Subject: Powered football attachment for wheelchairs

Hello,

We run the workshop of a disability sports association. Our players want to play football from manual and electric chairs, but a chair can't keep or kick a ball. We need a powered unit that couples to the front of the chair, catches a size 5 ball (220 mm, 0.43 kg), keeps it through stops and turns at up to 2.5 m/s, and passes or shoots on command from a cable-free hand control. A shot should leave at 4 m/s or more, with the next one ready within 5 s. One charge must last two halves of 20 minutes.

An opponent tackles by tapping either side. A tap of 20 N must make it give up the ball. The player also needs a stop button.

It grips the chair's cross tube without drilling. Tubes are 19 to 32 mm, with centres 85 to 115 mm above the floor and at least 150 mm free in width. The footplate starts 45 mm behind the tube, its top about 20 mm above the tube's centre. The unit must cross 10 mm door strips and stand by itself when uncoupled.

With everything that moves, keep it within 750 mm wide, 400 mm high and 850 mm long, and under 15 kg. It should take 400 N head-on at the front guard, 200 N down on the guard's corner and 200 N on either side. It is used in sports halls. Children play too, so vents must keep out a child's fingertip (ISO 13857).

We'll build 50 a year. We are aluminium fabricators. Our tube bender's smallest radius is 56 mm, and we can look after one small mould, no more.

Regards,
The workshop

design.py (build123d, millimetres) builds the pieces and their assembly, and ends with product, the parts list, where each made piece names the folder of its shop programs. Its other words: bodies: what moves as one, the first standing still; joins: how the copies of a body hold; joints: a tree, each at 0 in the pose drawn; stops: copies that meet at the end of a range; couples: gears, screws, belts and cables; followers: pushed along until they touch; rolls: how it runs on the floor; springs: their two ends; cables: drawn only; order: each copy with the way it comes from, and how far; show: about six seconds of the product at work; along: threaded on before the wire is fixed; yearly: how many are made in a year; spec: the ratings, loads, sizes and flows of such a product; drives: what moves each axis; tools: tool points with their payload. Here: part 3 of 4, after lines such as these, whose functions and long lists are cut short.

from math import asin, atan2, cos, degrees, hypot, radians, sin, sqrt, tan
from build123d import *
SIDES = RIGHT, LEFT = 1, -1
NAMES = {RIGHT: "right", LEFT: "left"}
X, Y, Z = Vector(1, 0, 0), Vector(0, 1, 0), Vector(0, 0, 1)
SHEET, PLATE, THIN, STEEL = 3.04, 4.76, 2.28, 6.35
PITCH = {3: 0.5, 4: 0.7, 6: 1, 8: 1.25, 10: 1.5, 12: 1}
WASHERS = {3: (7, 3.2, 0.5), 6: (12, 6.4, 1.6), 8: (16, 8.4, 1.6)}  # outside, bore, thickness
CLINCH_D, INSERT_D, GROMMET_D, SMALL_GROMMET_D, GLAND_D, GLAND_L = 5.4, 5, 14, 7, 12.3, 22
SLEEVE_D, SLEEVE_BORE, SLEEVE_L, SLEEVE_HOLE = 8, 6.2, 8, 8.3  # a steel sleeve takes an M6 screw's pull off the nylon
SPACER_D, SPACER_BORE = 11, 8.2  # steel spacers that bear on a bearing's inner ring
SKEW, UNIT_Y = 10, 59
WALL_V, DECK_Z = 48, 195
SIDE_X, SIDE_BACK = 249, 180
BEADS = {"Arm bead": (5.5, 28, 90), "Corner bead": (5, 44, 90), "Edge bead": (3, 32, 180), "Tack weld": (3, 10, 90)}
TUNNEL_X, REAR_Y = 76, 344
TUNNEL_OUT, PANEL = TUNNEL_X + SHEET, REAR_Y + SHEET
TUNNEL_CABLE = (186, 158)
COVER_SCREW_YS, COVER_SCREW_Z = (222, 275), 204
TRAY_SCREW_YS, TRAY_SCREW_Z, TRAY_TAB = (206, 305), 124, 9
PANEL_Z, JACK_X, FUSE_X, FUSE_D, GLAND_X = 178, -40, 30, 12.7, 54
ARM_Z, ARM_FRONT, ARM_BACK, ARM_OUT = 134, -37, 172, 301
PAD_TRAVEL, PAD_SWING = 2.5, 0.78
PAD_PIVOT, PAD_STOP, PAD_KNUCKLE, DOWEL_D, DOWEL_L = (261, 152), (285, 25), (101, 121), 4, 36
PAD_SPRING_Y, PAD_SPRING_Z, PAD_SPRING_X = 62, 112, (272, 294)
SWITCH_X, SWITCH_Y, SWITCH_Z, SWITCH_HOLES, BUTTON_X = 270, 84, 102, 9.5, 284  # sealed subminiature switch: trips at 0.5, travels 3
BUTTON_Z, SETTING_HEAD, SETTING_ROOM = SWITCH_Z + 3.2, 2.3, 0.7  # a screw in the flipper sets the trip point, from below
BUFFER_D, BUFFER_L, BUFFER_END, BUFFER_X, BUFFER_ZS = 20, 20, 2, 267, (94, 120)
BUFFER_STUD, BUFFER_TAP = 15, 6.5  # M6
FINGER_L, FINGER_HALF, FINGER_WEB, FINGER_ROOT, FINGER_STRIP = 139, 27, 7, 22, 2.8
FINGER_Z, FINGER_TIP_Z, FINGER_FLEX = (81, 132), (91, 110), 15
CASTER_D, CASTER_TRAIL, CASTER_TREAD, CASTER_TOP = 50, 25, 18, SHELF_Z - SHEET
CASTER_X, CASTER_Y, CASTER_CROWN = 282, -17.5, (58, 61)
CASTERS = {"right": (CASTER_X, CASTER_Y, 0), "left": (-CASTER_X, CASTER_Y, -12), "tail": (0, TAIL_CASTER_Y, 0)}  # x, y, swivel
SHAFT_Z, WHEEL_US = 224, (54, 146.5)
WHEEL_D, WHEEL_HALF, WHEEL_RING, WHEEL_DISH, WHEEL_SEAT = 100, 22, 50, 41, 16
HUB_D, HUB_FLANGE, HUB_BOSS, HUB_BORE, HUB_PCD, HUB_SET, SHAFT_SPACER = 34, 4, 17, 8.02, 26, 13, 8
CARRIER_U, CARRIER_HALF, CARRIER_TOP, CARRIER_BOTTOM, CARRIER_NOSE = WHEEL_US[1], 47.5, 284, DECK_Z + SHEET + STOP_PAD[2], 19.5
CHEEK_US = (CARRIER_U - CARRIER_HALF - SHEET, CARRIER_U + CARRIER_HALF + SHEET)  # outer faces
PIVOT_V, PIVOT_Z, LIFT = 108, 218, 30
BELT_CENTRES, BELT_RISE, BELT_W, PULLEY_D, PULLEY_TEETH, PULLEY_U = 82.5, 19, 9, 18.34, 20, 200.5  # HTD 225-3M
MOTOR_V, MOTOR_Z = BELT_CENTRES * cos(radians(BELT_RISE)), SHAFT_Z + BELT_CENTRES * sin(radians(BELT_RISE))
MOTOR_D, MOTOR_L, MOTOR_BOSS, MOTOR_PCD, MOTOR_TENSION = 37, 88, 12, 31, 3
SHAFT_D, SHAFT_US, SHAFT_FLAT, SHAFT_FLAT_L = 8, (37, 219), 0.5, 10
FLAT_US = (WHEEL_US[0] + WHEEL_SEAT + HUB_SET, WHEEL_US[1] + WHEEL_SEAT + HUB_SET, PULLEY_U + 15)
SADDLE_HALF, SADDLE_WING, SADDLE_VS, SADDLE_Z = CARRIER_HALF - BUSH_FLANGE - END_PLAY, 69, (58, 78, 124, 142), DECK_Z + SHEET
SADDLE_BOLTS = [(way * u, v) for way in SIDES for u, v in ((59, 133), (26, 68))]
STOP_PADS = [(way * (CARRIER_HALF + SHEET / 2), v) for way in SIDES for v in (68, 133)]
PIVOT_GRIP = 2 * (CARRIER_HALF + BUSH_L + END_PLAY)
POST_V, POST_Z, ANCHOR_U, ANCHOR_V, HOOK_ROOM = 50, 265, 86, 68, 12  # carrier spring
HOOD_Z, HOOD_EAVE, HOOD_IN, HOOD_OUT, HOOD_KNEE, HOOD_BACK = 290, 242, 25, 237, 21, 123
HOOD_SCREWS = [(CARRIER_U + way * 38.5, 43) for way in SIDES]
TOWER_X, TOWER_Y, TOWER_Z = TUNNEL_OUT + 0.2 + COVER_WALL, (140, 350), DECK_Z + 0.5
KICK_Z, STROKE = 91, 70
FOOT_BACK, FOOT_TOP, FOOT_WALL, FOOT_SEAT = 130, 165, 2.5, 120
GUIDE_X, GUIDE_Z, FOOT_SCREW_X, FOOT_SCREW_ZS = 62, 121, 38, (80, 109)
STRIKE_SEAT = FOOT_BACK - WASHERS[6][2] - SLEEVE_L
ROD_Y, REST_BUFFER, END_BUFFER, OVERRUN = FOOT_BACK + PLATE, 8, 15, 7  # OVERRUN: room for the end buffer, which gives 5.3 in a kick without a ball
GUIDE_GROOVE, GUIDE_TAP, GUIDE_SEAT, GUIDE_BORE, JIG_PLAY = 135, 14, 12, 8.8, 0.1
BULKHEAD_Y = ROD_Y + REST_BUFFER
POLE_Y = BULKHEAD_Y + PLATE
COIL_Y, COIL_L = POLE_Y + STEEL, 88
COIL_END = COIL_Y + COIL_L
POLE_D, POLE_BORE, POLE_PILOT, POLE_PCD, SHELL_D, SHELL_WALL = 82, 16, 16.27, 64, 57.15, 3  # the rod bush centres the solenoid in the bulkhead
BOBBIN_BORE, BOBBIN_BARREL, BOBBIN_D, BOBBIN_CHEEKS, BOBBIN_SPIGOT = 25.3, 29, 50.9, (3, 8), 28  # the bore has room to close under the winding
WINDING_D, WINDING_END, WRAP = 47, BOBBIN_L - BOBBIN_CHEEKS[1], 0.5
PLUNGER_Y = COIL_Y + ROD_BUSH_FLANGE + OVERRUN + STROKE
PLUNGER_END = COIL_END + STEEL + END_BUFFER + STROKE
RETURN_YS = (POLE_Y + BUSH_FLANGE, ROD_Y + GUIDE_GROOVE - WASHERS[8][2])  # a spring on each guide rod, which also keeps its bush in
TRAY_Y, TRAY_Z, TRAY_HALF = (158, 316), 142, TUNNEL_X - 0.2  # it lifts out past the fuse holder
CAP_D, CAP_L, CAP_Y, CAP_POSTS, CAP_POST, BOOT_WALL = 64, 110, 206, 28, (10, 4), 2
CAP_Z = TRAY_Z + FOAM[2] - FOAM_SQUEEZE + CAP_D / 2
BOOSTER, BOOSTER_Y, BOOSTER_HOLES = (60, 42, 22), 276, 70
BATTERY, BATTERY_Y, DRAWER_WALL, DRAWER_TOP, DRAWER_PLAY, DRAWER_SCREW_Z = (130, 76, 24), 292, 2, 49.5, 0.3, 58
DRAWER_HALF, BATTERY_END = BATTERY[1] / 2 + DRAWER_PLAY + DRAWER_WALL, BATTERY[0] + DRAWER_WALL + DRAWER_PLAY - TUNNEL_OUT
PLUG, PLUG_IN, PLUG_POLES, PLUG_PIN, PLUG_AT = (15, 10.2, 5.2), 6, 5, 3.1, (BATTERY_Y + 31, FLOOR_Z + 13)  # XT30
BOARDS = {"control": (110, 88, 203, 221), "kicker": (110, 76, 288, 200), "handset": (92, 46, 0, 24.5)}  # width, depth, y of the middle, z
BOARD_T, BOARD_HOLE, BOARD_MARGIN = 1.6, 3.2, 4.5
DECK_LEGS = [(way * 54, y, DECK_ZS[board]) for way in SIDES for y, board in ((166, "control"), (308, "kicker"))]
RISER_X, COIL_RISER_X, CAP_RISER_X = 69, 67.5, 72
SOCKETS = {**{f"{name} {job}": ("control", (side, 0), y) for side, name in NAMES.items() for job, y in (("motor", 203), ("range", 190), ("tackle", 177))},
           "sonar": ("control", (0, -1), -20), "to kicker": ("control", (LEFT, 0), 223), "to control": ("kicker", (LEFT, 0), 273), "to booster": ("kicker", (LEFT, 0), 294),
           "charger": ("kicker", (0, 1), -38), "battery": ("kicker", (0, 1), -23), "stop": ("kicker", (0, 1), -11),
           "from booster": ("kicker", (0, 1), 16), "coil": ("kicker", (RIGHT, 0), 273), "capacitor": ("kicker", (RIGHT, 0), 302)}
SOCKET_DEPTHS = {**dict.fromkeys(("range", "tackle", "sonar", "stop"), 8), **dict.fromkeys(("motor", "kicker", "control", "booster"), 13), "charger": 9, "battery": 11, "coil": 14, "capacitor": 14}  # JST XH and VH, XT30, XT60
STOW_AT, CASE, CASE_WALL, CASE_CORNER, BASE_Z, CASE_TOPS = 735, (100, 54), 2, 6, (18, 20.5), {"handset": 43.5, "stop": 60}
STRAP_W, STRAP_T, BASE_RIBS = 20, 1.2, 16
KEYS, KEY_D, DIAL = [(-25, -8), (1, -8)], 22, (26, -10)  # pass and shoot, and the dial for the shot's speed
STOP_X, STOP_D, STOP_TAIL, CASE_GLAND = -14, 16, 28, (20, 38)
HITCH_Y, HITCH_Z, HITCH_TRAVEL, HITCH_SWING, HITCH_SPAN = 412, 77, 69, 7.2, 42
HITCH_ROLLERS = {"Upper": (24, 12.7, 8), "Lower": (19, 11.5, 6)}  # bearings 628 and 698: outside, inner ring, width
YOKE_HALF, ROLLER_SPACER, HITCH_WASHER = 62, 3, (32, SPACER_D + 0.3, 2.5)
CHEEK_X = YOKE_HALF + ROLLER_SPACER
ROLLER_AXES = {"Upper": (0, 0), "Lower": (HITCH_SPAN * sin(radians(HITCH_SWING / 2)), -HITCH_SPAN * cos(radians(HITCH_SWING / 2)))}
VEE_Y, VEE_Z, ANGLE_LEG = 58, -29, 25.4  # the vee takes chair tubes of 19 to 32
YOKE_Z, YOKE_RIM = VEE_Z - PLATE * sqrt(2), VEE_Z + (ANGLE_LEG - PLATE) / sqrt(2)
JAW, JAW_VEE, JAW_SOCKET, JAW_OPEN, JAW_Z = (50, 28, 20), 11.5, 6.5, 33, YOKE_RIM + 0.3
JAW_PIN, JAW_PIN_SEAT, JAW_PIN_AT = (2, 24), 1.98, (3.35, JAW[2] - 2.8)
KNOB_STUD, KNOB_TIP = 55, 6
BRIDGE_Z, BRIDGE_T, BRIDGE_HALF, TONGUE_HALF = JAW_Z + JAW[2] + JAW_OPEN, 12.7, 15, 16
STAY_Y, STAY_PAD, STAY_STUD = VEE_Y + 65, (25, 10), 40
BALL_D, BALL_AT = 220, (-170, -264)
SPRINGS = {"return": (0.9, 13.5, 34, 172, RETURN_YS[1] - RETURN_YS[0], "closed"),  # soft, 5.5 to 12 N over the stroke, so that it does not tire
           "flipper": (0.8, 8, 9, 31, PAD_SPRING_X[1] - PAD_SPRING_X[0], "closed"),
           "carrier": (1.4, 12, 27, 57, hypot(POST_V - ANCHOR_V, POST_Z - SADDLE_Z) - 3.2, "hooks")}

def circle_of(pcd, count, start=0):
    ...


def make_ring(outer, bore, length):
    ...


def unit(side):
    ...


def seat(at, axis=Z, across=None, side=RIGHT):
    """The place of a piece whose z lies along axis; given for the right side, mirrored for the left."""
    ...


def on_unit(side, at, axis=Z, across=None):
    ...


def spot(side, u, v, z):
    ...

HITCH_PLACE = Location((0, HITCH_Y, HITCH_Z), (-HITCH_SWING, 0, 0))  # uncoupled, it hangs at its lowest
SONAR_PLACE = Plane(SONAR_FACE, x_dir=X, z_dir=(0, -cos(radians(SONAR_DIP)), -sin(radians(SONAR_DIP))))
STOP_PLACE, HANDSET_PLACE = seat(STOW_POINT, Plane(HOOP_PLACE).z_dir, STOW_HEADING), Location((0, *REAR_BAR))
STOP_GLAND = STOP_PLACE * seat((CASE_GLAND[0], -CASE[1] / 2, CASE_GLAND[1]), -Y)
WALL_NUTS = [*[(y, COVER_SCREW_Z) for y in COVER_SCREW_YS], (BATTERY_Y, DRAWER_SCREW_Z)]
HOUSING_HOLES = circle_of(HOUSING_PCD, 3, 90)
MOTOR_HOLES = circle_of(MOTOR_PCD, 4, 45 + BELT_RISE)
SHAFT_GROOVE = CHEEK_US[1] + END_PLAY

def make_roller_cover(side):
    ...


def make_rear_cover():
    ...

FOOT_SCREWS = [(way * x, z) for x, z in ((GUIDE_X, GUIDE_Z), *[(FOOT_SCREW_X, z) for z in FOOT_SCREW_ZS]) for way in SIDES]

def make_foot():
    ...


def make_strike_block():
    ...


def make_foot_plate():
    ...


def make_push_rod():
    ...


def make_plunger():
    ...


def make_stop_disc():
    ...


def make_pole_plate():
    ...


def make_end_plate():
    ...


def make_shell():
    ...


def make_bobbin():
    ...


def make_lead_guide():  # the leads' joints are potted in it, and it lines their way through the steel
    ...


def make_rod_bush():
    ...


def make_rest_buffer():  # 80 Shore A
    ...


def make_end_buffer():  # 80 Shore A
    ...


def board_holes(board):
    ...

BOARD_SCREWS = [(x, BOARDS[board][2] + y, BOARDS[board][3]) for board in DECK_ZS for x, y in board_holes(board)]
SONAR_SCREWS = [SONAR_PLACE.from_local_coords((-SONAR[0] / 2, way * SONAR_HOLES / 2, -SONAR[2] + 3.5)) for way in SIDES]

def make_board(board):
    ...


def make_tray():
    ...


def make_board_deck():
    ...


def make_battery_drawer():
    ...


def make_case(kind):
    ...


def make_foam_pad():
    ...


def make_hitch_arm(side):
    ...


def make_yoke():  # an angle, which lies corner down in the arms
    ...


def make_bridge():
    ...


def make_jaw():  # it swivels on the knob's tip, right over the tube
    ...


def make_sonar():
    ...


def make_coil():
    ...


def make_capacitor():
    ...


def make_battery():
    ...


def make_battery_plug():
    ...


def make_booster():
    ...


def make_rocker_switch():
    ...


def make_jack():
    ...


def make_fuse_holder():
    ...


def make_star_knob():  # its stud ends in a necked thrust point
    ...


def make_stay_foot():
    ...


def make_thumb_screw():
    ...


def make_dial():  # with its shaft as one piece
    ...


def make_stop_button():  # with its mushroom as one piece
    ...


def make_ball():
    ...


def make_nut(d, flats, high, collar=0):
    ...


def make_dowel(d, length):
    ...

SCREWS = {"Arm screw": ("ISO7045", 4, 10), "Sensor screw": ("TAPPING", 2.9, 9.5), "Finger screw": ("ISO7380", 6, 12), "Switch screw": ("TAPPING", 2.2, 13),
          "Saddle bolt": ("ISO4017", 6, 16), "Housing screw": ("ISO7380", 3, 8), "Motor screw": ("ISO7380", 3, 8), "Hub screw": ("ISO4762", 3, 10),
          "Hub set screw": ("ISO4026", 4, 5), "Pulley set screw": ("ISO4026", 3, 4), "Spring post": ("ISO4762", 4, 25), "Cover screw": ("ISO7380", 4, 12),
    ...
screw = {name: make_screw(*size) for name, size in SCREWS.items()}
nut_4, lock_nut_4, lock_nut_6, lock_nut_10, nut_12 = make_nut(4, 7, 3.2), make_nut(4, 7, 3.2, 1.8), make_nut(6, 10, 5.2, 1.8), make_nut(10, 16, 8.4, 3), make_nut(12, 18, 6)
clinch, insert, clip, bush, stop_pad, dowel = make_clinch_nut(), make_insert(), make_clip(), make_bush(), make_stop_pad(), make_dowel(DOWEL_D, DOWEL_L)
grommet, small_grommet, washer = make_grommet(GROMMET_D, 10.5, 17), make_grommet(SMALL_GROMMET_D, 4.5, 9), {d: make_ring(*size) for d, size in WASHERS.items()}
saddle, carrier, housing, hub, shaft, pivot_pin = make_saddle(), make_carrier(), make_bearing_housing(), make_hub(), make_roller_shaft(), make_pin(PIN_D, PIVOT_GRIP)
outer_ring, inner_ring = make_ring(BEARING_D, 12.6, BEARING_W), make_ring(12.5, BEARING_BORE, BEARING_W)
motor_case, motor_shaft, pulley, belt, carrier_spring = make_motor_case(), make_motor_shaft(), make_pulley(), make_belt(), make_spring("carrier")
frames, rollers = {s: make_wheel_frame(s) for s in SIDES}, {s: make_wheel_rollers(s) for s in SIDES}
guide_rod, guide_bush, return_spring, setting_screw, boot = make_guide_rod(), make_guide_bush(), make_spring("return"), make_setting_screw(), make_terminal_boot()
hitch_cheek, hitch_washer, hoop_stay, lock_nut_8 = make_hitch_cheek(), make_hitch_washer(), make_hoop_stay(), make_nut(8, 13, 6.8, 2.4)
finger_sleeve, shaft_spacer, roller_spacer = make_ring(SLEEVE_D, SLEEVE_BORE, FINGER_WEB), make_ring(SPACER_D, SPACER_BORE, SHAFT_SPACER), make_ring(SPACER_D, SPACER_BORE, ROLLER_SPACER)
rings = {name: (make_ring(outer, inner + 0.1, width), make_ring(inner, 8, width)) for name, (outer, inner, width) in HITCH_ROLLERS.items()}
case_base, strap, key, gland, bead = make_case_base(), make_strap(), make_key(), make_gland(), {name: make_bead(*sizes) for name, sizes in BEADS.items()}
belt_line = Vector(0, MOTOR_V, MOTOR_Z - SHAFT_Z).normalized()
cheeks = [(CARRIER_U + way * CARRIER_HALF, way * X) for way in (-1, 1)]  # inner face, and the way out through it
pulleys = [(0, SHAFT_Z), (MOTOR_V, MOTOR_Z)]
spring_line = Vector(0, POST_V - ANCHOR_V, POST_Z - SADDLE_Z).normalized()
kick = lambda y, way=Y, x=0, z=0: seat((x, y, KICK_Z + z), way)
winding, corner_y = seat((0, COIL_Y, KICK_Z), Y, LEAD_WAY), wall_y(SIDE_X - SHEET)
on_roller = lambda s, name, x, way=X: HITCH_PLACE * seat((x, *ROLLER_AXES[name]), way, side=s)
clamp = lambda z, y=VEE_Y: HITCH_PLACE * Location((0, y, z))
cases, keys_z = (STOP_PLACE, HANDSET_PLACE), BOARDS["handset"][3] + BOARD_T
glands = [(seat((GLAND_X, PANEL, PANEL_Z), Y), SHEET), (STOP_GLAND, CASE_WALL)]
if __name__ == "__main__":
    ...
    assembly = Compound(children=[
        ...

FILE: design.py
        *[on_unit(s, (CARRIER_U + u, v, DECK_Z - SHEET), -Z) * lock_nut_6 for s in SIDES for u, v in SADDLE_BOLTS],  # Saddle nut
        *[on_unit(s, (CARRIER_U + u, v, SADDLE_Z)) * stop_pad for s in SIDES for u, v in STOP_PADS],  # Stop pad
        *[on_unit(s, (CARRIER_U, PIVOT_V, PIVOT_Z), X) * pivot_pin for s in SIDES],  # Pivot pin
        *[on_unit(s, (CARRIER_U + way * PIVOT_GRIP / 2, PIVOT_V, PIVOT_Z), way * X, -Y) * clip for s in SIDES for way in SIDES],  # Pivot clip
        *[unit(s) * Location((s * CARRIER_U, 0, 0)) * carrier for s in SIDES],  # Carrier
        *[on_unit(s, (u, PIVOT_V, PIVOT_Z), out) * bush for s in SIDES for u, out in cheeks],  # Pivot bush
        *[on_unit(s, (u, 0, SHAFT_Z), out, Z) * housing for s in SIDES for u, out in cheeks],  # Bearing housing
        *[on_unit(s, (u + out.X * SHEET, v, SHAFT_Z + z), out) * screw["Housing screw"] for s in SIDES for u, out in cheeks for v, z in HOUSING_HOLES],  # Housing screw
        *[on_unit(s, (u + out.X * SHEET, 0, SHAFT_Z), -out) * outer_ring for s in SIDES for u, out in cheeks],  # Bearing outer ring
        *[on_unit(s, (u + out.X * SHEET, 0, SHAFT_Z), -out) * inner_ring for s in SIDES for u, out in cheeks],  # Bearing inner ring
        *[on_unit(s, (0, 0, SHAFT_Z), X, -Z) * shaft for s in SIDES],  # Roller shaft
        *[on_unit(s, (SHAFT_GROOVE + 0.025, 0, SHAFT_Z), X, Z) * clip for s in SIDES],  # Shaft clip
        *[on_unit(s, (CHEEK_US[0], 0, SHAFT_Z), -X) * shaft_spacer for s in SIDES],  # Shaft spacer
        *[on_unit(RIGHT, (u, 0, SHAFT_Z), X, -Z) * frames[RIGHT] for u in WHEEL_US],  # Right wheel frame
        *[on_unit(RIGHT, (u, 0, SHAFT_Z), X, -Z) * rollers[RIGHT] for u in WHEEL_US],  # Right wheel rollers
        *[on_unit(LEFT, (u, 0, SHAFT_Z), X, -Z) * frames[LEFT] for u in WHEEL_US],  # Left wheel frame
        *[on_unit(LEFT, (u, 0, SHAFT_Z), X, -Z) * rollers[LEFT] for u in WHEEL_US],  # Left wheel rollers
        *[on_unit(s, (u + WHEEL_SEAT, 0, SHAFT_Z), X, -Z) * hub for s in SIDES for u in WHEEL_US],  # Hub
        *[on_unit(s, (u + WHEEL_SEAT + HUB_FLANGE, v, SHAFT_Z + z), X) * screw["Hub screw"] for s in SIDES for u in WHEEL_US for v, z in circle_of(HUB_PCD, 4, 45)],  # Hub screw
        *[on_unit(s, (u, 0, SHAFT_Z - SHAFT_D / 2 + SHAFT_FLAT - 5), -Z) * screw["Hub set screw"] for s in SIDES for u in FLAT_US[:2]],  # Hub set screw
        *[on_unit(s, (cheeks[1][0], MOTOR_V, MOTOR_Z), X, belt_line) * motor_case for s in SIDES],  # Motor
        *[on_unit(s, (cheeks[1][0], MOTOR_V, MOTOR_Z), X, -Z) * motor_shaft for s in SIDES],  # Motor shaft
        *[on_unit(s, (CHEEK_US[1], MOTOR_V + v, MOTOR_Z + z), X) * washer[3] for s in SIDES for v, z in MOTOR_HOLES],  # Motor washer
        *[on_unit(s, (CHEEK_US[1] + WASHERS[3][2], MOTOR_V + v, MOTOR_Z + z), X) * screw["Motor screw"] for s in SIDES for v, z in MOTOR_HOLES],  # Motor screw
        *[on_unit(s, (PULLEY_U, *at), X, -Z) * pulley for s in SIDES for at in pulleys],  # Pulley
        *[on_unit(s, (FLAT_US[2], v, z - SHAFT_D / 2 + SHAFT_FLAT - 4), -Z) * screw["Pulley set screw"] for s in SIDES for v, z in pulleys],  # Pulley set screw
        *[on_unit(s, (PULLEY_U + 1.5, 0, SHAFT_Z), X, belt_line) * belt for s in SIDES],  # Belt
        *[on_unit(s, (ANCHOR_U - 5, POST_V, POST_Z), -X) * screw["Spring post"] for s in SIDES],  # Spring post
        *[on_unit(s, (u, POST_V, POST_Z), way) * nut_4 for s in SIDES for u, way in ((CHEEK_US[0], -X), (cheeks[0][0], X))],  # Post nut
        *[on_unit(s, Vector(ANCHOR_U, ANCHOR_V, SADDLE_Z) + spring_line * 1.2, spring_line) * carrier_spring for s in SIDES],  # Carrier spring
        *[on_unit(s, (*at, CARRIER_TOP - SHEET), -Z) * clinch for s in SIDES for at in HOOD_SCREWS],  # Carrier clinch nut
        unit(RIGHT) * make_roller_cover(RIGHT),  # Right roller cover-1
        unit(LEFT) * make_roller_cover(LEFT),  # Left roller cover-1
        *[on_unit(s, (*at, HOOD_Z)) * screw["Cover screw"] for s in SIDES for at in HOOD_SCREWS],  # Cover screw

        kick(POLE_Y) * make_pole_plate(),  # Pole plate-1
        kick(COIL_Y, -Y) * make_rod_bush(),  # Rod bush-1
        winding * make_bobbin(),  # Bobbin-1
        winding * make_coil(),  # Coil-1
        kick(COIL_Y + BOBBIN_CHEEKS[0]) * make_ring(WINDING_D + 2 * WRAP, WINDING_D, WINDING_END - BOBBIN_CHEEKS[0]),  # Coil wrap-1
        winding * make_lead_guide(),  # Lead guide-1
        winding * make_shell(),  # Solenoid shell-1
        kick(COIL_END) * make_end_plate(),  # End plate-1
        *[kick(COIL_END + STEEL, Y, x, z) * screw["Tie bolt"] for x, z in circle_of(POLE_PCD, 4)],  # Tie bolt
        *[kick(BULKHEAD_Y, -Y, x, z) * screw["Solenoid screw"] for x, z in circle_of(POLE_PCD, 4, 45)],  # Solenoid screw
        kick(COIL_END + STEEL) * make_end_buffer(),  # End buffer-1
        kick(ROD_Y) * make_rest_buffer(),  # Rest buffer-1
        kick(PLUNGER_Y) * make_plunger(),  # Plunger-1
        kick(PLUNGER_END) * make_stop_disc(),  # Stop disc-1
        kick(PLUNGER_END + STEEL) * screw["Plunger screw"],  # Plunger screw-1
        kick(ROD_Y) * make_push_rod(),  # Push rod-1
        *[seat((way * GUIDE_X, POLE_Y, GUIDE_Z), -Y) * guide_bush for way in SIDES],  # Guide bush
        *[seat((way * GUIDE_X, ROD_Y, GUIDE_Z), Y) * guide_rod for way in SIDES],  # Guide rod
        *[seat((way * GUIDE_X, RETURN_YS[0], GUIDE_Z), Y) * return_spring for way in SIDES],  # Return spring
        *[seat((way * GUIDE_X, RETURN_YS[1], GUIDE_Z), Y) * washer[8] for way in SIDES],  # Guide washer
        *[seat((way * GUIDE_X, ROD_Y + GUIDE_GROOVE, GUIDE_Z), Y, -Z) * clip for way in SIDES],  # Guide clip
        Location((0, FOOT_BACK, 0)) * make_foot_plate(),  # Foot plate-1
        Location() * make_foot(),  # Foot-1
        Location((0, 0, KICK_Z)) * make_strike_block(),  # Strike block-1
        kick(STRIKE_SEAT) * make_ring(SLEEVE_D, SLEEVE_BORE, SLEEVE_L),  # Strike sleeve-1
        *[kick(y, -Y) * washer[6] for y in (STRIKE_SEAT, FOOT_BACK)],  # Strike washer
        kick(STRIKE_SEAT - WASHERS[6][2], -Y) * screw["Strike screw"],  # Strike screw-1
        *[seat((x, FOOT_SEAT, z), -Y) * screw["Guide screw"] for x, z in FOOT_SCREWS[:2]],  # Guide screw
        *[seat((x, FOOT_SEAT, z), -Y) * screw["Foot screw"] for x, z in FOOT_SCREWS[2:]],  # Foot screw

        Location() * make_tray(),  # Tray-1
        *[seat((TRAY_HALF - THIN, y, TRAY_SCREW_Z), -X, side=s) * clinch for s in SIDES for y in TRAY_SCREW_YS],  # Tray clinch nut
        *[seat((TUNNEL_OUT, y, TRAY_SCREW_Z), X, side=s) * screw["Tray screw"] for s in SIDES for y in TRAY_SCREW_YS],  # Tray screw
        Location((0, CAP_Y, TRAY_Z)) * make_foam_pad(),  # Foam pad-1
        seat((0, CAP_Y, CAP_Z), X, Z) * make_capacitor(),  # Capacitor-1
        *[seat((CAP_L / 2, CAP_Y, CAP_Z + way * CAP_POSTS / 2), X) * boot for way in SIDES],  # Terminal boot
        Location((0, BOOSTER_Y, TRAY_Z)) * make_booster(),  # Booster-1
        *[Location((way * BOOSTER_HOLES / 2, BOOSTER_Y, TRAY_Z + 2)) * screw["Booster screw"] for way in SIDES],  # Booster screw
        *[seat((way * BOOSTER_HOLES / 2, BOOSTER_Y, TRAY_Z - THIN), -Z) * lock_nut_4 for way in SIDES],  # Booster nut
        Location() * make_board_deck(),  # Board deck-1
        *[seat((x, y, TRAY_Z - THIN), -Z) * screw["Deck screw"] for x, y, _ in DECK_LEGS],  # Deck screw
        SONAR_PLACE.location * make_sonar(),  # Ultrasonic sensor-1
        *[seat(at, -X) * screw["Sonar screw"] for at in SONAR_SCREWS],  # Sonar screw
        Location((0, *BOARDS["control"][2:])) * make_board("control"),  # Control board-1
        Location((0, *BOARDS["kicker"][2:])) * make_board("kicker"),  # Kicker board-1
        *[Location((x, y, z + BOARD_T)) * screw["Board screw"] for x, y, z in BOARD_SCREWS],  # Board screw
        Location((0, BATTERY_Y, 0)) * make_battery_drawer(),  # Battery drawer-1
        Location() * make_battery(),  # Battery-1
        Location((BATTERY_END - PLUG_IN, *PLUG_AT)) * make_battery_plug(),  # Battery plug-1
        seat((TUNNEL_X, *WALL_NUTS[2]), -X) * clinch,  # Drawer clinch nut-1
        seat((TUNNEL_OUT + 3, *WALL_NUTS[2]), X) * make_thumb_screw(),  # Drawer screw-1
        seat((0, PANEL, PANEL_Z), Y, Z) * make_rocker_switch(),  # Main switch-1
        seat((JACK_X, PANEL, PANEL_Z), Y) * make_jack(),  # Charging socket-1
        seat((JACK_X, REAR_Y, PANEL_Z), -Y) * make_nut(8, 13, 4),  # Socket nut-1
        seat((FUSE_X, PANEL, PANEL_Z), Y) * make_fuse_holder(),  # Fuse holder-1
        seat((FUSE_X, REAR_Y, PANEL_Z), -Y) * nut_12,  # Fuse nut-1
        *[seat((TUNNEL_X, y, COVER_SCREW_Z), -X, side=s) * clinch for s in SIDES for y in COVER_SCREW_YS],  # Wall clinch nut
        Location() * make_rear_cover(),  # Rear cover-1
        *[seat((TOWER_X, y, COVER_SCREW_Z), X, side=s) * screw["Rear cover screw"] for s in SIDES for y in COVER_SCREW_YS],  # Rear cover screw

        *[place * case_base for place in cases],  # Case base
        *[place * strap for place in cases],  # Strap
        *[place * seat((*at, BASE_Z[0]), -Z) * screw["Case screw"] for place in cases for at in board_holes("handset")],  # Case screw
        STOP_PLACE * make_case("stop"),  # Stop case-1
        STOP_PLACE * Location((STOP_X, 0, CASE_TOPS["stop"])) * make_stop_button(),  # Stop button-1
        STOP_PLACE * seat((STOP_X, 0, CASE_TOPS["stop"] - CASE_WALL), -Z) * make_nut(STOP_D, 24, 8),  # Stop nut-1
        *[place * gland for place, _ in glands],  # Gland
        *[place * seat((0, 0, -wall), -Z) * nut_12 for place, wall in glands],  # Gland nut
        HANDSET_PLACE * make_case("handset"),  # Handset case-1
        HANDSET_PLACE * Location((0, *BOARDS["handset"][2:])) * make_board("handset"),  # Handset board-1
        *[HANDSET_PLACE * Location((*at, keys_z)) * key for at in KEYS],  # Kick key
        HANDSET_PLACE * Location((*DIAL, keys_z)) * make_dial(),  # Speed dial-1

        HITCH_PLACE * Location((YOKE_HALF - STEEL, 0, 0)) * make_hitch_arm(RIGHT),  # Right hitch arm-1
        HITCH_PLACE * Location((STEEL - YOKE_HALF, 0, 0)) * make_hitch_arm(LEFT),  # Left hitch arm-1
        clamp(YOKE_Z) * Rot(45, 0, 0) * make_yoke(),  # Yoke-1
        clamp(BRIDGE_Z, 0) * make_bridge(),  # Bridge-1
        *[on_roller(s, name, YOKE_HALF - STEEL, -X) * screw["Roller screw"] for s in SIDES for name in HITCH_ROLLERS],  # Roller screw
        *[on_roller(s, name, YOKE_HALF) * hitch_washer for s in SIDES for name in HITCH_ROLLERS],  # Hitch washer
        *[on_roller(s, name, x) * roller_spacer for s in SIDES for name, sizes in HITCH_ROLLERS.items() for x in (YOKE_HALF, CHEEK_X + sizes[2])],  # Roller spacer
        *[on_roller(s, "Upper", CHEEK_X) * rings["Upper"][0] for s in SIDES],  # Upper roller
        *[on_roller(s, "Upper", CHEEK_X) * rings["Upper"][1] for s in SIDES],  # Upper inner ring
        *[on_roller(s, "Lower", CHEEK_X) * rings["Lower"][0] for s in SIDES],  # Lower roller
        *[on_roller(s, "Lower", CHEEK_X) * rings["Lower"][1] for s in SIDES],  # Lower inner ring
        *[on_roller(s, name, CHEEK_X + sizes[2] + ROLLER_SPACER) * lock_nut_8 for s in SIDES for name, sizes in HITCH_ROLLERS.items()],  # Roller nut
        clamp(JAW_Z) * make_jaw(),  # Jaw-1
        clamp(JAW_Z) * seat((JAW_PIN_AT[0], -JAW_PIN[1] / 2, JAW_PIN_AT[1]), Y) * make_dowel(*JAW_PIN),  # Jaw pin-1
        clamp(JAW_Z + JAW[2] - JAW_SOCKET) * make_star_knob(),  # Star knob-1
        clamp(BRIDGE_Z + BRIDGE_T - STAY_STUD, STAY_Y) * make_stay_foot(),  # Stay foot-1
        clamp(BRIDGE_Z, STAY_Y) * Rot(180, 0, 0) * make_nut(8, 13, 6.8),  # Stay nut-1
        Location((*BALL_AT, BALL_D / 2)) * make_ball(),  # Football-1
    ])

# ---- The product


def every(name, count):
    return [f"{name}-{k + 1}" for k in range(count)]


def of(side, name, each=1):
    """The copies on one side."""
    return every(name, 2 * each)[:each] if side == RIGHT else every(name, 2 * each)[each:]


def one(side, name):
    return of(side, name)[0]


def own(side, name, number=1):
    """A copy of a handed piece."""
    return f"{NAMES[side].title()} {name}-{number}"


def outward(side):
    return [side * cos(radians(SKEW)), -sin(radians(SKEW)), 0]


def across(side):
    """Along a unit's shaft, toward +x."""
    return [side * c for c in outward(side)]


def back(way):
    return [-c for c in way]


def put(copies, way=None, travel=30):
    return {"put": copies if isinstance(copies, list) else [copies], **({"from": list(way), "travel": travel} if way else {})}


def made(name, material, finish, folder=None, **more):
    return {name: {"folder": folder or name.lower().replace(" ", "_"), "material": material, "finish": finish, **more}}


def bought(name, what, finish, grams, material=None, **more):
    return {name: {"bought": what, "finish": finish, "grams": grams, **({"material": material} if material else {}), **more}}


def thread(d, start, end, male=False, pitch=None):
    return {"male": male, "d": d, "pitch": pitch or PITCH[d], "from": list(start), "to": list(end)}


def gathered(*entries):
    return {name: entry for group in entries for name, entry in group.items()}


SHEET_AL, BAR_AL, NYLON, ACETAL, STAINLESS, MILD = "aluminium 5052-H32", "aluminium 6061-T6", "PA12", "acetal (POM)", "stainless steel 303", "mild steel S235"
WHITE, BLACK = "white plastic", "#16171b plastic"
CASTER, GEARMOTOR = "twin-wheel swivel castor 50 mm, M10 stem, 60 kg", "planetary gear motor 37 mm, 24 V 40 W, 10:1, 650 rpm"
TACKLE_SWITCH, BUFFER = "sealed subminiature microswitch with long-travel plunger, 30 V 0.1 A", "rubber buffer 20 x 20, 70 Shore A, M6 stud and M6 hole"
MECANUM, UPPER_ROLLER = "mecanum wheel 100 mm, 9 rubber rollers that stand 3 proud of its plates", "ball bearing 628-2RS, 8 x 24 x 8"
UP, DOWN, AHEAD, BEHIND = [0, 0, 1], [0, 0, -1], [0, -1, 0], [0, 1, 0]

pieces = gathered(
    *[made(name, SHEET_AL, "aluminium") for name in ("Floor plate", "Right scoop wall", "Left scoop wall", "Side wall", "Tunnel wall", "Right arm", "Left arm", "Bulkhead", "Rear plate", "Hitch cheek", "Hoop stay",
                                                     "Saddle", "Carrier", "Tray", "Foot plate", "Right hitch arm", "Left hitch arm")],
    made("Hoop", BAR_AL, "polished aluminium"),
    *[made(name, NYLON, WHITE) for name in ("Right roller cover", "Left roller cover", "Rear cover", "Board deck", "Lead guide")],
    *[made(name, NYLON, BLACK) for name in ("Right sensor block", "Left sensor block", "Right arm core", "Left arm core", "Right flipper", "Left flipper", "Foot", "Battery drawer", "Case base", "Handset case")],
    made("Stop case", NYLON, "yellow plastic"),
    made("Finger", "TPU", BLACK),
    made("Strike block", NYLON, "#2a2c33 plastic"),
    *[made(name, BAR_AL, "aluminium") for name in ("Bearing housing", "Hub", "Jaw", "Yoke")],
    made("Bridge", SHEET_AL, "aluminium", threads=[thread(8, (0, y, 0), (0, y, BRIDGE_T)) for y in (VEE_Y, STAY_Y)]),
    made("Roller shaft", "alloy steel 42CrMo4", "blackened steel"),
    *[made(name, STAINLESS, "stainless steel") for name in ("Pivot pin", "Guide rod", "Push rod")],
    made("Pivot bush", ACETAL, WHITE, "bush"),
    *[made(name, ACETAL, WHITE) for name in ("Guide bush", "Rod bush", "Bobbin", "Hitch washer")],
    *[made(name, MILD, "zinc steel") for name in ("Pole plate", "End plate", "Solenoid shell", "Stop disc")],
    made("Plunger", "free-cutting steel 11SMnPb30", "zinc steel"),
    *[made(name, "rubber NR", "black rubber") for name in ("Rest buffer", "End buffer", "Stop pad")],
    made("Foam pad", "foam", "black rubber"),
    *[made(f"{kind.title()} spring", "spring steel", "steel") for kind in SPRINGS],
    *[made(f"{board.title()} board", "FR4", "green plastic") for board in BOARDS],
    {name: {"bought": f"{standard} {'' if standard == 'TAPPING' else 'M'}{d}x{length}", "finish": "zinc steel"} for name, (standard, d, length) in SCREWS.items()},
    {name: {"bought": what} for what, names in {
        "ISO7040 M10": ["Caster nut"], "ISO7040 M8": ["Roller nut"], "ISO7040 M6": ["Saddle nut", "Buffer nut"], "ISO10511 M4": ["Booster nut"], "ISO4032 M8": ["Stay nut"], "ISO4032 M4": ["Post nut"],
        "ISO4035 M16x1": ["Stop nut"], "ISO4035 M12x1.5": ["Gland nut"], "ISO4035 M12x1": ["Fuse nut"], "ISO4035 M8x1": ["Socket nut"], "GLAND M12": ["Gland"], "JACK 5.5x2.1": ["Charging socket"],
        "CLINCH M4": ["Carrier clinch nut", "Tray clinch nut", "Wall clinch nut", "Drawer clinch nut"], "INSERT M4x8": ["Insert"], "DIN6799 7": ["Pivot clip", "Shaft clip", "Guide clip"],
        "BEARING 608": ["Bearing outer ring", "Bearing inner ring"], "BEARING 698": ["Lower roller", "Lower inner ring"], "ISO2338 4x36": ["Flipper pin", "Flipper stop"], "ISO2338 2x24": ["Jaw pin"],
        "ISO7089 M3": ["Motor washer"], "ISO7089 M6": ["Strike washer"], "ISO7089 M8": ["Guide washer"]}.items() for name in names},
    *[bought(name, UPPER_ROLLER, "steel", grams, "bearing steel 100Cr6") for name, grams in (("Upper roller", 13), ("Upper inner ring", 5))],
    *[bought(name, "TIG filler ER5356, laid as a bead", "aluminium", round(0.002 * radians(angle) / 2 * radius ** 2 * length, 1), SHEET_AL) for name, (radius, length, angle) in BEADS.items()],
    bought("Setting screw", "hexagon head tapping screw ISO 1479 ST2.9 x 6.5", "zinc steel", 0.6, "bolt steel 23MnB4", threads=[thread(2.9, (0, 0, 0), (0, 0, -6.5), True, -1.1)]),
    bought("Caster head", CASTER, "zinc steel", 55, "steel DC01", threads=[thread(10, (0, 0, CASTER_TOP), (0, 0, CASTER_TOP + 15), True)]),
    bought("Caster fork", CASTER, "zinc steel", 75, "steel DC01"),
    bought("Caster wheels", CASTER, "#6b7075 plastic", 44, "PP"),
    *[bought(f"{NAMES[s].title()} wheel frame", f"{MECANUM}, {NAMES[s]} hand", "aluminium", 130, SHEET_AL,
             threads=[thread(3, (*at, way * WHEEL_SEAT), (*at, way * (WHEEL_SEAT - 9))) for at in circle_of(HUB_PCD, 4, 45) for way in SIDES]) for s in SIDES],
    *[bought(f"{NAMES[s].title()} wheel rollers", f"{MECANUM}, {NAMES[s]} hand", "black rubber", 140) for s in SIDES],
    bought("Motor", GEARMOTOR, "steel", 330, threads=[thread(3, (*at, 0), (*at, -7)) for at in circle_of(MOTOR_PCD, 4, 45)]),
    bought("Motor shaft", GEARMOTOR, "steel", 15),
    bought("Pulley", "toothed pulley HTD 3M, 20 teeth, bore 8", "aluminium", 10, BAR_AL, threads=[thread(3, (4, 0, 15), (8, 0, 15))]),
    bought("Belt", "toothed belt HTD 225-3M-9", "black rubber", 5, "rubber CR"),
    bought("Rubber buffer", BUFFER, "black rubber", 13, "rubber NR", threads=[thread(6, (0, 0, 0), (0, 0, -BUFFER_STUD), True)]),
    bought("Buffer cap", BUFFER, "blackened steel", 6, "steel DC01", threads=[thread(6, (0, 0, BUFFER_L), (0, 0, BUFFER_L - BUFFER_TAP))]),
    bought("Tackle switch", TACKLE_SWITCH, "black plastic", 2), bought("Tackle switch button", TACKLE_SWITCH, "red plastic", 0.1),
    bought("Range sensor", "optical ranging sensor module 5 V 0.1 W", "black plastic", 2),
    bought("Ultrasonic sensor", "miniature ultrasonic distance sensor, 24 V 0.5 W, 20 to 200 mm, output 0 to 10 V", "black plastic", 5, "PBT-GF30"),
    bought("Coil", "enamelled copper wire 1.0 mm, wound to a solenoid coil of 620 turns, 250 V pulse", "copper", 520, "copper"),
    bought("Coil wrap", "polyester insulating tape 5 kV, wound on in eight layers", "yellow plastic", 7, "PET"),
    bought("Terminal boot", "insulating boot for a screw terminal of 10", "black rubber", 0.5, "silicone"),
    bought("Capacitor", "electrolytic capacitor 4700 uF 300 V, screw terminals", "blue plastic", 430),
    bought("Battery", "lithium-ion battery pack of six 21700 cells, 22.2 V 5 Ah 20 A, with protection board, thermistor and XT30 socket", "blue plastic", 460),
    bought("Battery plug", "XT30 plug, 15 A", "yellow plastic", 1, "PA6"),
    bought("Drawer screw", "knurled thumb screw DIN 464 M4 x 10", "zinc steel", 7, MILD, threads=[thread(4, (0, 0, 0), (0, 0, -10), True)]),
    bought("Booster", "potted capacitor charger 24 V to 250 V 40 W, output isolated to 3 kV", "black plastic", 90),
    bought("Main switch", "changeover rocker switch 21 x 15, 24 V 16 A", "black plastic", 5, "PA6"),
    bought("Fuse holder", "panel fuse holder 5 x 20, 16 A, with fuse 10 A", "black plastic", 8, threads=[thread(12, (0, 0, 0), (0, 0, -11), True)]),
    *[bought(name, f"rubber grommet for a hole of {d} in sheet of 3", "black rubber", grams, "rubber EPDM") for name, d, grams in (("Grommet", GROMMET_D, 1), ("Small grommet", SMALL_GROMMET_D, 0.3))],
    *[bought(name, f"steel spacer sleeve {bore} x {d} x {length}", "zinc steel", grams, MILD) for name, bore, d, length, grams in (
        ("Finger sleeve", SLEEVE_BORE, SLEEVE_D, FINGER_WEB, 1.1), ("Strike sleeve", SLEEVE_BORE, SLEEVE_D, SLEEVE_L, 1.3), ("Shaft spacer", SPACER_BORE, SPACER_D, SHAFT_SPACER, 2.7), ("Roller spacer", SPACER_BORE, SPACER_D, ROLLER_SPACER, 1))],
    bought("Star knob", f"star knob 50 with steel stud M8 x {KNOB_STUD} and thrust point", "black plastic", 48, threads=[thread(8, (0, 0, JAW_SOCKET + 0.5), (0, 0, KNOB_STUD), True)]),
    bought("Stay foot", f"levelling foot {STAY_PAD[0]} with steel stud M8 x {STAY_STUD}", "black plastic", 20, threads=[thread(8, (0, 0, 0), (0, 0, STAY_STUD), True)]),
    bought("Strap", f"hook-and-loop cinch strap {STRAP_W} wide", "black plastic", 4, "fabric", flexible=True),
    bought("Stop button", "emergency stop button 16 mm, latching mushroom 40, one opening contact 24 V 1 A", "red plastic", 18, "PA6", threads=[thread(STOP_D, (0, 0, 0), (0, 0, -12), True, 1)]),
    bought("Kick key", f"tactile switch 12 x 12, 3 V 50 mA, with cap {KEY_D}", "blue plastic", 4, "PA6"),
    bought("Speed dial", "potentiometer 9 mm, 100 k 0.05 W, with knurled shaft", "black plastic", 4, "PA6"),
    bought("Football", "football size 5", WHITE, 430, prop=True))

bodies = {"frame": ["Floor plate-1"],
          "foot": ["Foot-1", "Foot plate-1", "Strike block-1", "Strike sleeve-1", "Strike screw-1", "Push rod-1", "Plunger-1", "Stop disc-1", "Plunger screw-1", *every("Foot screw", 4),
                   *[c for piece in ("Guide rod", "Guide screw", "Guide washer", "Guide clip", "Strike washer") for c in every(piece, 2)]],
          "yoke": ["Yoke-1", "Bridge-1", "Stay foot-1", "Stay nut-1", *[own(s, "hitch arm") for s in SIDES], *every("Roller spacer", 8), *every("Upper inner ring", 2), *every("Lower inner ring", 2),
                   *[c for piece in ("Roller screw", "Hitch washer", "Roller nut") for c in every(piece, 4)]],
          "knob": ["Star knob-1"], "jaw": ["Jaw-1", "Jaw pin-1"], "ball": ["Football-1"]}
joins = [["Bulkhead-1", "Floor plate-1", "weld"]]
joins += [["Rod bush-1", "Pole plate-1", "press"], ["Rest buffer-1", "Bulkhead-1", "glue"], ["End buffer-1", "End plate-1", "glue"], ["Coil-1", "Bobbin-1", "linked"], ["Coil wrap-1", "Coil-1", "glue"],
          ["Main switch-1", "Rear plate-1", "snap"], ["Foam pad-1", "Tray-1", "glue"], ["Battery-1", "Battery drawer-1", "glue"], ["Battery plug-1", "Battery-1", "press"],
          ["Drawer clinch nut-1", "Tunnel wall-1", "press"], ["Jaw pin-1", "Jaw-1", "press"], *[[boot, "Capacitor-1", "press"] for boot in every("Terminal boot", 2)],
          *[[part, "Handset board-1", "solder"] for part in (*every("Kick key", 2), "Speed dial-1")], *[[f"Strap-{k}", held, "tie"] for k in (1, 2) for held in ("Hoop-1", f"Case base-{k}")]]
CLAMP, CLAMP_UP, TURNS = HITCH_PLACE * Location((0, VEE_Y, BRIDGE_Z)), list(Plane(HITCH_PLACE).z_dir), 360 / PITCH[8]
joints = [{"name": "kick", "type": "slide", "on": "frame", "moves": "foot", "at": [0, POLE_Y, KICK_Z], "axis": AHEAD, "range": [0, STROKE]},
          {"name": "hitch", "type": "turn-slide", "on": "frame", "moves": "yoke", "at": [0, HITCH_Y, HITCH_Z], "axis": UP, "about": [1, 0, 0], "range": {"slide": [0, HITCH_TRAVEL], "turn": [0, HITCH_SWING]}, "holds_by": "load"},
          {"name": "knob", "type": "screw", "on": "yoke", "moves": "knob", "at": list(CLAMP.position), "axis": CLAMP_UP, "pitch": PITCH[8], "range": [0, TURNS * JAW_OPEN]},
          {"name": "jaw", "type": "hinge", "on": "knob", "moves": "jaw", "at": list((CLAMP * Location((0, 0, -JAW_OPEN - JAW_SOCKET / 2))).position), "axis": CLAMP_UP}]

stops = [{"joint": "kick", "at": 0, "between": ["Foot plate-1", "Rest buffer-1"]}, {"joint": "kick", "at": STROKE, "between": ["Stop disc-1", "End buffer-1"]},
         *[{"joint": f"hitch.{way}", "at": at, "between": [f"{roller} roller-1", "Hitch cheek-1"]} for way, at, roller in (("slide", 0, "Lower"), ("slide", HITCH_TRAVEL, "Upper"), ("turn", 0, "Lower"), ("turn", HITCH_SWING, "Lower"))],
         {"joint": "knob", "at": TURNS * JAW_OPEN, "between": ["Jaw-1", "Bridge-1"]}]
drives = [{"joint": "kick", "by": ["Coil-1", "Plunger-1"], "rated": 240, "peak": 570, "speed": 3900}]  # rated: the mean over the stroke
followers, springs, couples, wheels = [], [], [], []

for k, (name, (x, y, swivel)) in enumerate(CASTERS.items()):
    axle = Location((x, y, 0), (0, 0, swivel)) * seat((0, CASTER_TRAIL, CASTER_D / 2), X)
    bodies |= {f"{name} fork": [f"Caster fork-{k + 1}"], f"{name} wheels": [f"Caster wheels-{k + 1}"]}
    joints += [{"name": f"{name} swivel", "type": "hinge", "on": "frame", "moves": f"{name} fork", "at": [x, y, CASTER_CROWN[1]], "axis": UP},
               {"name": f"{name} wheels", "type": "hinge", "on": f"{name} fork", "moves": f"{name} wheels", "at": list(axle.position), "axis": list(Plane(axle).z_dir)}]
    wheels += [[f"{name} wheels", f"Caster wheels-{k + 1}"]]

for s, name in NAMES.items():
    wall, arm, core, flipper = (own(s, piece) for piece in ("scoop wall", "arm", "arm core", "flipper"))
    side_plate, tunnel, cheek = one(s, "Side wall"), one(s, "Tunnel wall"), one(s, "Carrier")
    bodies |= {f"{name} carrier": [cheek, own(s, "roller cover"), *[c for piece, each in (("Pivot bush", 2), ("Bearing housing", 2), ("Housing screw", 6), ("Bearing outer ring", 2), ("Motor", 1), ("Motor washer", 4),
                                   ("Motor screw", 4), ("Belt", 1), ("Spring post", 1), ("Post nut", 2), ("Carrier clinch nut", 2), ("Cover screw", 2)) for c in of(s, piece, each)]],
               f"{name} rollers": [*[own(s, f"wheel {part}", k) for part in ("frame", "rollers") for k in (1, 2)], of(s, "Pulley", 2)[0], of(s, "Pulley set screw", 2)[0],
                                   *[c for piece, each in (("Roller shaft", 1), ("Bearing inner ring", 2), ("Shaft clip", 1), ("Shaft spacer", 1), ("Hub", 2), ("Hub screw", 8), ("Hub set screw", 2)) for c in of(s, piece, each)]],
               f"{name} rotor": [one(s, "Motor shaft"), of(s, "Pulley", 2)[1], of(s, "Pulley set screw", 2)[1]],
               f"{name} finger": [one(s, "Finger"), *of(s, "Finger screw", 2), *of(s, "Finger sleeve", 2), *of(s, "Buffer cap", 2)], f"{name} flipper": [flipper, one(s, "Setting screw")], f"{name} button": [one(s, "Tackle switch button")]}
    hitch_cheek, stay, hitch_arm = one(s, "Hitch cheek"), one(s, "Hoop stay"), own(s, "hitch arm")
    joins += [[a, b, "weld"] for a, b in ((tunnel, "Floor plate-1"), ("Bulkhead-1", tunnel), ("Rear plate-1", tunnel), (wall, "Floor plate-1"), (wall, tunnel), (side_plate, wall), (side_plate, "Floor plate-1"),
                                          (arm, "Floor plate-1"), (arm, side_plate), ("Hoop-1", side_plate), (stay, side_plate), ("Hoop-1", stay), (hitch_cheek, "Rear plate-1"), ("Hoop-1", hitch_cheek),
                                          (hitch_arm, "Yoke-1"), (hitch_arm, "Bridge-1"))]
    joins += [[a, b, "weld"] for copies, b in ((of(s, "Arm bead", 3), arm), (of(s, "Corner bead") + of(s, "Edge bead"), side_plate), (of(s, "Tack weld", 2), wall)) for a in copies]
    joins += [[a, b, "press"] for copies, b in ((of(s, "Pivot bush", 2) + of(s, "Carrier clinch nut", 2), cheek), (of(s, "Guide bush"), "Bulkhead-1"),
                                                (of(s, "Tray clinch nut", 2), "Tray-1"), (of(s, "Wall clinch nut", 2), tunnel), (of(s, "Finger sleeve", 2), one(s, "Finger")), (of(s, "Insert", 3), core)) for a in copies]  # the inserts are melted in
    for roller, at in ROLLER_AXES.items():
        body = f"{name} {roller.lower()} roller"
        bodies[body] = [one(s, f"{roller} roller")]
        joints += [{"name": body, "type": "hinge", "on": "yoke", "moves": body, "at": list((HITCH_PLACE * Location((s * (CHEEK_X + STEEL / 2), *at))).position), "axis": [1, 0, 0]}]
    joins += [[ring, housing, "press"] for ring, housing in zip(of(s, "Bearing outer ring", 2), of(s, "Bearing housing", 2))]
    joins += [[pad, one(s, "Saddle"), "glue"] for pad in of(s, "Stop pad", 4)] + [[one(s, "Range sensor"), own(s, "sensor block"), "glue"]]
    joins += [[ring, sheet, "snap"] for ring, sheet in zip(of(s, "Grommet", 3) + of(s, "Small grommet"), (side_plate, tunnel, wall, arm))]
    joints += [{"name": f"{name} lift", "type": "hinge", "on": "frame", "moves": f"{name} carrier", "at": spot(s, CARRIER_U, PIVOT_V, PIVOT_Z), "axis": back(across(s)), "range": [0, LIFT]},
               {"name": f"{name} motor", "type": "hinge", "on": f"{name} carrier", "moves": f"{name} rotor", "at": spot(s, CHEEK_US[1], MOTOR_V, MOTOR_Z), "axis": across(s)},
               {"name": f"{name} rollers", "type": "hinge", "on": f"{name} carrier", "moves": f"{name} rollers", "at": spot(s, CARRIER_U, 0, SHAFT_Z), "axis": across(s)},
               {"name": f"{name} finger", "type": "hinge", "on": "frame", "moves": f"{name} finger", "at": [s * BUFFER_X, ARM_FRONT - BUFFER_L / 2, sum(BUFFER_ZS) / 2], "axis": [0, 0, s],
                "range": [-FINGER_FLEX, FINGER_FLEX], "flexes": of(s, "Rubber buffer", 2)[0]},  # both buffers bend, with 15 N at the tip
               {"name": f"{name} flipper", "type": "turn-slide", "on": "frame", "moves": f"{name} flipper", "at": [s * PAD_PIVOT[0], PAD_PIVOT[1], PAD_SPRING_Z], "axis": [-s, 0, 0], "about": [0, 0, -s],
                "range": {"slide": [0, PAD_TRAVEL], "turn": [0, PAD_SWING]}},  # its spring holds it out against the dowels
               {"name": f"{name} button", "type": "slide", "on": "frame", "moves": f"{name} button", "at": [s * BUTTON_X, SWITCH_Y, BUTTON_Z], "axis": [-s, 0, 0], "range": [0, 3]}]
    stops += [{"joint": f"{name} lift", "at": at, "between": [cheek, pad]} for at, pad in zip((0, LIFT), of(s, "Stop pad", 4))]
    stops += [{"joint": f"{name} flipper.{way}", "at": at, "between": [flipper, met]} for way, end in (("slide", PAD_TRAVEL), ("turn", PAD_SWING)) for at, met in ((0, one(s, "Flipper stop")), (end, core))]
    followers += [{"joint": f"{name} button", "between": [one(s, "Tackle switch button"), one(s, "Setting screw")], "toward": -1}]
    couples += [{"follows": f"{name} rollers", "drive": f"{name} motor", "between": of(s, "Pulley", 2), "belt": one(s, "Belt")}]
    springs += [{"copy": one(s, "Return spring"), "from": ["frame", [s * GUIDE_X, RETURN_YS[0], GUIDE_Z]], "to": ["foot", [s * GUIDE_X, RETURN_YS[1], GUIDE_Z]]},
                {"copy": one(s, "Carrier spring"), "from": ["frame", spot(s, ANCHOR_U, ANCHOR_V, SADDLE_Z)], "to": [f"{name} carrier", spot(s, ANCHOR_U, POST_V, POST_Z)]},
                {"copy": one(s, "Flipper spring"), "from": ["frame", [s * PAD_SPRING_X[0], PAD_SPRING_Y, PAD_SPRING_Z]], "to": [f"{name} flipper", [s * PAD_SPRING_X[1], PAD_SPRING_Y, PAD_SPRING_Z]]}]
    drives += [{"joint": f"{name} motor", "by": [one(s, "Motor"), one(s, "Motor shaft")], "rated": 0.58, "peak": 0.7, "speed": 3600}]  # at the bridge's limit of 2.9 A, on 22.2 V


def arm_steps(s):
    name, out = NAMES[s], [s, 0, 0]
    return [{"group": f"{name} eye", "steps": [put(own(s, "sensor block")), put(one(s, "Range sensor"), out)]}, put(f"@{name} eye", back(out)), put(of(s, "Sensor screw", 2), out, 15),
            *[put(list(pair), AHEAD) for pair in zip(of(s, "Rubber buffer", 2), of(s, "Buffer cap", 2))], put(of(s, "Buffer nut", 2), BEHIND, 16), put(one(s, "Finger"), AHEAD),
            put(of(s, "Finger sleeve", 2), AHEAD, 20), put(of(s, "Finger screw", 2), AHEAD, 20),
            {"group": f"{name} pad", "steps": [put(own(s, "flipper")), put(one(s, "Setting screw"), back(out), 12)]},
            {"group": f"{name} tackle", "steps": [
                put(own(s, "arm core")), put(of(s, "Insert", 3), UP), put([one(s, "Tackle switch"), one(s, "Tackle switch button")], DOWN), put(of(s, "Switch screw", 2), DOWN),
                put(one(s, "Flipper spring"), out), put(f"@{name} pad", out, 70), put([one(s, "Flipper pin"), one(s, "Flipper stop")], UP, 60)]},
            put(f"@{name} tackle", out, 80), put(of(s, "Arm screw", 3), UP)]


def roller_steps(s):
    name, out, inward = NAMES[s], outward(s), back(outward(s))
    rearward = Vector(spot(s, 0, MOTOR_V, MOTOR_Z)) - Vector(spot(s, 0, 0, SHAFT_Z))
    steps = [put(one(s, "Saddle"), UP), put(of(s, "Saddle bolt", 4), UP), {"put": of(s, "Saddle nut", 4), "path": [[0, 0, -70], [0, 150, 0]]}, put(of(s, "Stop pad", 4), UP)]
    for k in (0, 1):
        steps += [{"group": f"{name} wheel {k + 1}", "steps": [put([own(s, "wheel frame", k + 1), own(s, "wheel rollers", k + 1)]), put(of(s, "Hub", 2)[k], out), put(of(s, "Hub screw", 8)[4 * k:4 * k + 4], out)]}]
    bench = [put(one(s, "Carrier")), put(of(s, "Carrier clinch nut", 2), DOWN, 10), put(of(s, "Post nut", 2)[1], out, 10),
             {"group": f"{name} post", "steps": [put(one(s, "Spring post")), put(of(s, "Post nut", 2)[0], out)]}, put(f"@{name} post", inward)]
    for k, way in enumerate((inward, out)):
        bench += [put(of(s, "Pivot bush", 2)[k], back(way), 15), put(of(s, "Bearing housing", 2)[k], back(way), 15), put(of(s, "Housing screw", 6)[3 * k:3 * k + 3], way, 15),
                  put([of(s, "Bearing outer ring", 2)[k], of(s, "Bearing inner ring", 2)[k]], way, 15)]
    bench += [put(f"@{name} wheel 2", DOWN, 120), put(one(s, "Roller shaft"), out, 200), put(one(s, "Shaft clip"), DOWN), put(one(s, "Shaft spacer"), inward, 70), put(f"@{name} wheel 1", inward, 70), put(of(s, "Hub set screw", 2), DOWN, 10),
              put([one(s, "Motor"), one(s, "Motor shaft")], rearward.normalized(), 80), put(of(s, "Motor washer", 4), out, 10), put(of(s, "Motor screw", 4), out, 15),
              {"group": f"{name} belt drive", "steps": [put(of(s, "Pulley", 2)), {"put": of(s, "Belt"), "in_place": "wound"}]},  # an endless belt, looped over both
              put(f"@{name} belt drive", out), put(of(s, "Pulley set screw", 2), DOWN, 10)]
    return steps + [{"group": f"{name} unit", "steps": bench}, put(f"@{name} unit", UP, 150), put(one(s, "Pivot pin"), inward, 118), put(of(s, "Pivot clip", 2), BEHIND, 20),
                    {"put": of(s, "Carrier spring"), "path": [[0, 25, 0], [0, 0, 120]]}]


def hitch_roller_steps(s):
    out = [s, 0, 0]
    return [*[{"put": [screw], "path": [[-31 * s, 0, 0], [0, 0, z]]} for screw, z in zip(of(s, "Roller screw", 2), (120, -40))],
            *[put([one(s, f"{name} roller"), one(s, f"{name} inner ring")], out) for name in HITCH_ROLLERS],
            put(of(s, "Roller spacer", 4)[1::2], out, 20), put(of(s, "Roller nut", 2), out, 20)]


def case_steps(k, name, up, inside, path):
    """A case is filled, shut by its base and strapped to the hoop."""
    return [{"group": name, "steps": [*inside, put(f"Case base-{k}", back(up)), put(every("Case screw", 4 * k)[-4:], back(up))]}, {"put": [f"@{name}"], "path": path}, {"put": [f"Strap-{k}"], "in_place": "tied"}]


CASE_UP, GLAND_OUT = list(Plane(STOP_PLACE).z_dir), list(Plane(STOP_GLAND).z_dir)
order = [put("Floor plate-1"), put(every("Tunnel wall", 2), UP), put("Bulkhead-1", UP, 200), put("Rear plate-1", BEHIND, 80),
         *[step for s in SIDES for step in (put(own(s, "scoop wall"), UP, 200), put(one(s, "Side wall"), [s, 0, 0]), put(own(s, "arm"), [s, 0, 0], 70), put(one(s, "Hoop stay"), [s, 0, 0]))],
         put("Hoop-1", UP, 150), put(every("Hitch cheek", 2), BEHIND, 100),
         *[put(copies, way, 12) for s in SIDES for copies, way in ((of(s, "Arm bead", 3) + of(s, "Tack weld", 2), UP), (of(s, "Corner bead") + of(s, "Edge bead"), AHEAD))],
         *[step for s in SIDES for step in (put(of(s, "Wall clinch nut", 2), [-s, 0, 0], 10), put(of(s, "Grommet", 3)[:2] + of(s, "Small grommet"), [-s, 0, 0], 10), put(of(s, "Grommet", 3)[2], UP, 10))],
         put("Drawer clinch nut-1", [-1, 0, 0], 10), put(every("Guide bush", 2), BEHIND, 15),
         *[put([f"Caster head-{k + 1}", f"Caster fork-{k + 1}", *bodies[f"{name} wheels"]], DOWN) for k, name in enumerate(CASTERS)], put(every("Caster nut", 3), UP, 15),
         *arm_steps(RIGHT), *arm_steps(LEFT),
         {"group": "winding", "steps": [put("Bobbin-1"), {"put": ["Coil-1"], "in_place": "wound"}, {"put": ["Coil wrap-1"], "in_place": "wound"}, put("Lead guide-1", BEHIND, 20)]},
         {"group": "armature", "steps": [put("Plunger-1"), put("Stop disc-1", BEHIND), put("Plunger screw-1", BEHIND)]},
         {"group": "solenoid", "steps": [put("Pole plate-1"), put("Rod bush-1", BEHIND), put("Solenoid shell-1", BEHIND), put("@winding", BEHIND, 100), put("End plate-1", BEHIND), put(every("Tie bolt", 4), BEHIND, 110),
                                         put("End buffer-1", BEHIND), put("@armature", BEHIND, 40)]},
         {"put": ["@solenoid"], "path": [[0, 3.6, 0], [0, 0, 170]]}, put(every("Solenoid screw", 4), AHEAD), put("Push rod-1", AHEAD, 130), put("Rest buffer-1", AHEAD),
         {"group": "shoe", "steps": [put("Foot-1"), put("Strike washer-2", BEHIND), put("Foot plate-1", BEHIND), put(every("Foot screw", 4), AHEAD, 40), put(every("Guide rod", 2), BEHIND), put(every("Guide screw", 2), AHEAD, 40)]},
         put("@shoe", AHEAD, 150), *[put(f"Strike {piece}-1", AHEAD, 50) for piece in ("block", "sleeve", "washer", "screw")],
         put(every("Return spring", 2), BEHIND, 30), put(every("Guide washer", 2), BEHIND, 10), put(every("Guide clip", 2), UP),
         *roller_steps(RIGHT), *roller_steps(LEFT),
         put(["Main switch-1", "Charging socket-1", "Fuse holder-1", "Gland-1"], BEHIND, 40), put(["Socket nut-1", "Gland nut-1"], AHEAD, 14), put("Fuse nut-1", AHEAD, 28),
         {"group": "electronics", "steps": [
             put("Tray-1"), *[put(of(s, "Tray clinch nut", 2), [-s, 0, 0], 10) for s in SIDES], put("Foam pad-1", UP), put("Booster-1", UP), put(every("Booster screw", 2), UP), put(every("Booster nut", 2), DOWN),
             put("Capacitor-1", UP), put("Board deck-1", UP, 80), put(every("Deck screw", 4), DOWN), put(every("Terminal boot", 2), [1, 0, 0], 10), put("Ultrasonic sensor-1", [-1, 0, 0]), put(every("Sonar screw", 2), [-1, 0, 0]),
             put(["Control board-1", "Kicker board-1"], UP), put(every("Board screw", 8), UP)]},
         {"put": ["@electronics"], "path": [[0, 0, 120]]}, *[put(of(s, "Tray screw", 2), [s, 0, 0], 15) for s in SIDES],
         {"group": "battery", "steps": [put("Battery drawer-1"), put("Battery-1", UP), put("Battery plug-1", [1, 0, 0], 10)]}, put("@battery", [1, 0, 0], 165), put("Drawer screw-1", [1, 0, 0], 15),
         {"group": "clamp", "steps": [put("Yoke-1"), *[put(own(s, "hitch arm"), [s, 0, 0]) for s in SIDES], put("Bridge-1", CLAMP_UP), put("Jaw-1", [1, 0, 0], 100), put("Star knob-1", CLAMP_UP, 70),
                                      put("Jaw pin-1", Plane(HITCH_PLACE).y_dir), {"group": "stay", "steps": [put("Stay foot-1"), put("Stay nut-1", CLAMP_UP)]}, put("@stay", back(CLAMP_UP)),
                                      *[put(copies, [s, 0, 0]) for s in SIDES for copies in (of(s, "Roller spacer", 4)[::2], of(s, "Hitch washer", 2))]]},
         put("@clamp", BEHIND, 80), *hitch_roller_steps(RIGHT), *hitch_roller_steps(LEFT),
         put("Rear cover-1", UP, 120), *[put(of(s, "Rear cover screw", 2), [s, 0, 0], 15) for s in SIDES],
         *[put(own(s, "roller cover"), UP, 100) for s in SIDES], put(every("Cover screw", 4), UP),
         *case_steps(1, "stop", CASE_UP, [put("Stop case-1"), put("Stop button-1", CASE_UP, 40), put("Stop nut-1", back(CASE_UP), 40), put("Gland-2", GLAND_OUT),
                                          {"put": ["Gland nut-2"], "path": [[-10 * c for c in GLAND_OUT], [-40 * c for c in CASE_UP]]}], [[30 * c for c in CASE_UP]]),
         *case_steps(2, "handset", UP, [put("Handset board-1"), put([*every("Kick key", 2), "Speed dial-1"], UP), put("Handset case-1", UP)], [[0, 0, 10], [0, 20, 0], [0, 0, 100]]),
         put("Football-1", AHEAD, 100)]

# ---- Wiring


def wire(d, colour, corners, body="frame", side=RIGHT):
    """A cable in straight runs, bent at each corner to three diameters; given for the right side."""
    corners = [Vector(side * x, y, z) for x, y, z in corners]
    ways = [(b - a).normalized() for a, b in zip(corners, corners[1:])]
    points = [(corners[0], ways[0])]
    for corner, before, after in zip(corners[1:], ways, ways[1:]):
        lead = 3.1 * d * tan(radians(before.get_angle(after) / 2))
        points += [(corner - before * lead, before), (corner + after * lead, after)]
    return {"d": d, "finish": f"{colour} plastic", "through": [[body, list(at), list(way)] for at, way in (*points, (corners[-1], ways[-1]))]}


def socket(name, pin=0):
    """A pin in a socket, so far along the edge from the socket's middle."""
    board, (across_x, across_y), place = SOCKETS[name]
    width, depth, middle, z = BOARDS[board]
    inset, z = SOCKET_DEPTHS[name.split()[-1]], z + BOARD_T + 4
    return (across_x * (width / 2 - inset), place + pin, z) if across_x else (place + pin, middle + across_y * (depth / 2 - inset), z)


def through_tunnel(lane, name, pin=0):
    """In by a lane of the tunnel's grommet, and up to a socket of the control board."""
    y, z, mouth = TUNNEL_CABLE[0] + lane, TUNNEL_CABLE[1], socket(f"right {name}", pin)
    return [(RISER_X, y, z), (RISER_X, y, z + 14), (RISER_X, mouth[1], mouth[2] - 16), (RISER_X, *mouth[1:]), mouth]


def from_arm(lane, x, y, z):
    """Through the side wall's grommet, and across to the tunnel's."""
    return [(x, y, z), (SIDE_X - 20, y, z), (TUNNEL_OUT + 30, TUNNEL_CABLE[0] + lane, TUNNEL_CABLE[1])]


def beside(mouth, x, z):
    """Up beside a board, and into a socket."""
    return [(x, mouth[1], z), (x, *mouth[1:]), mouth]


def behind(mouth, y, z):
    """Up behind a board, and into a socket."""
    return [(mouth[0], y, z), (mouth[0], y, mouth[2]), mouth]
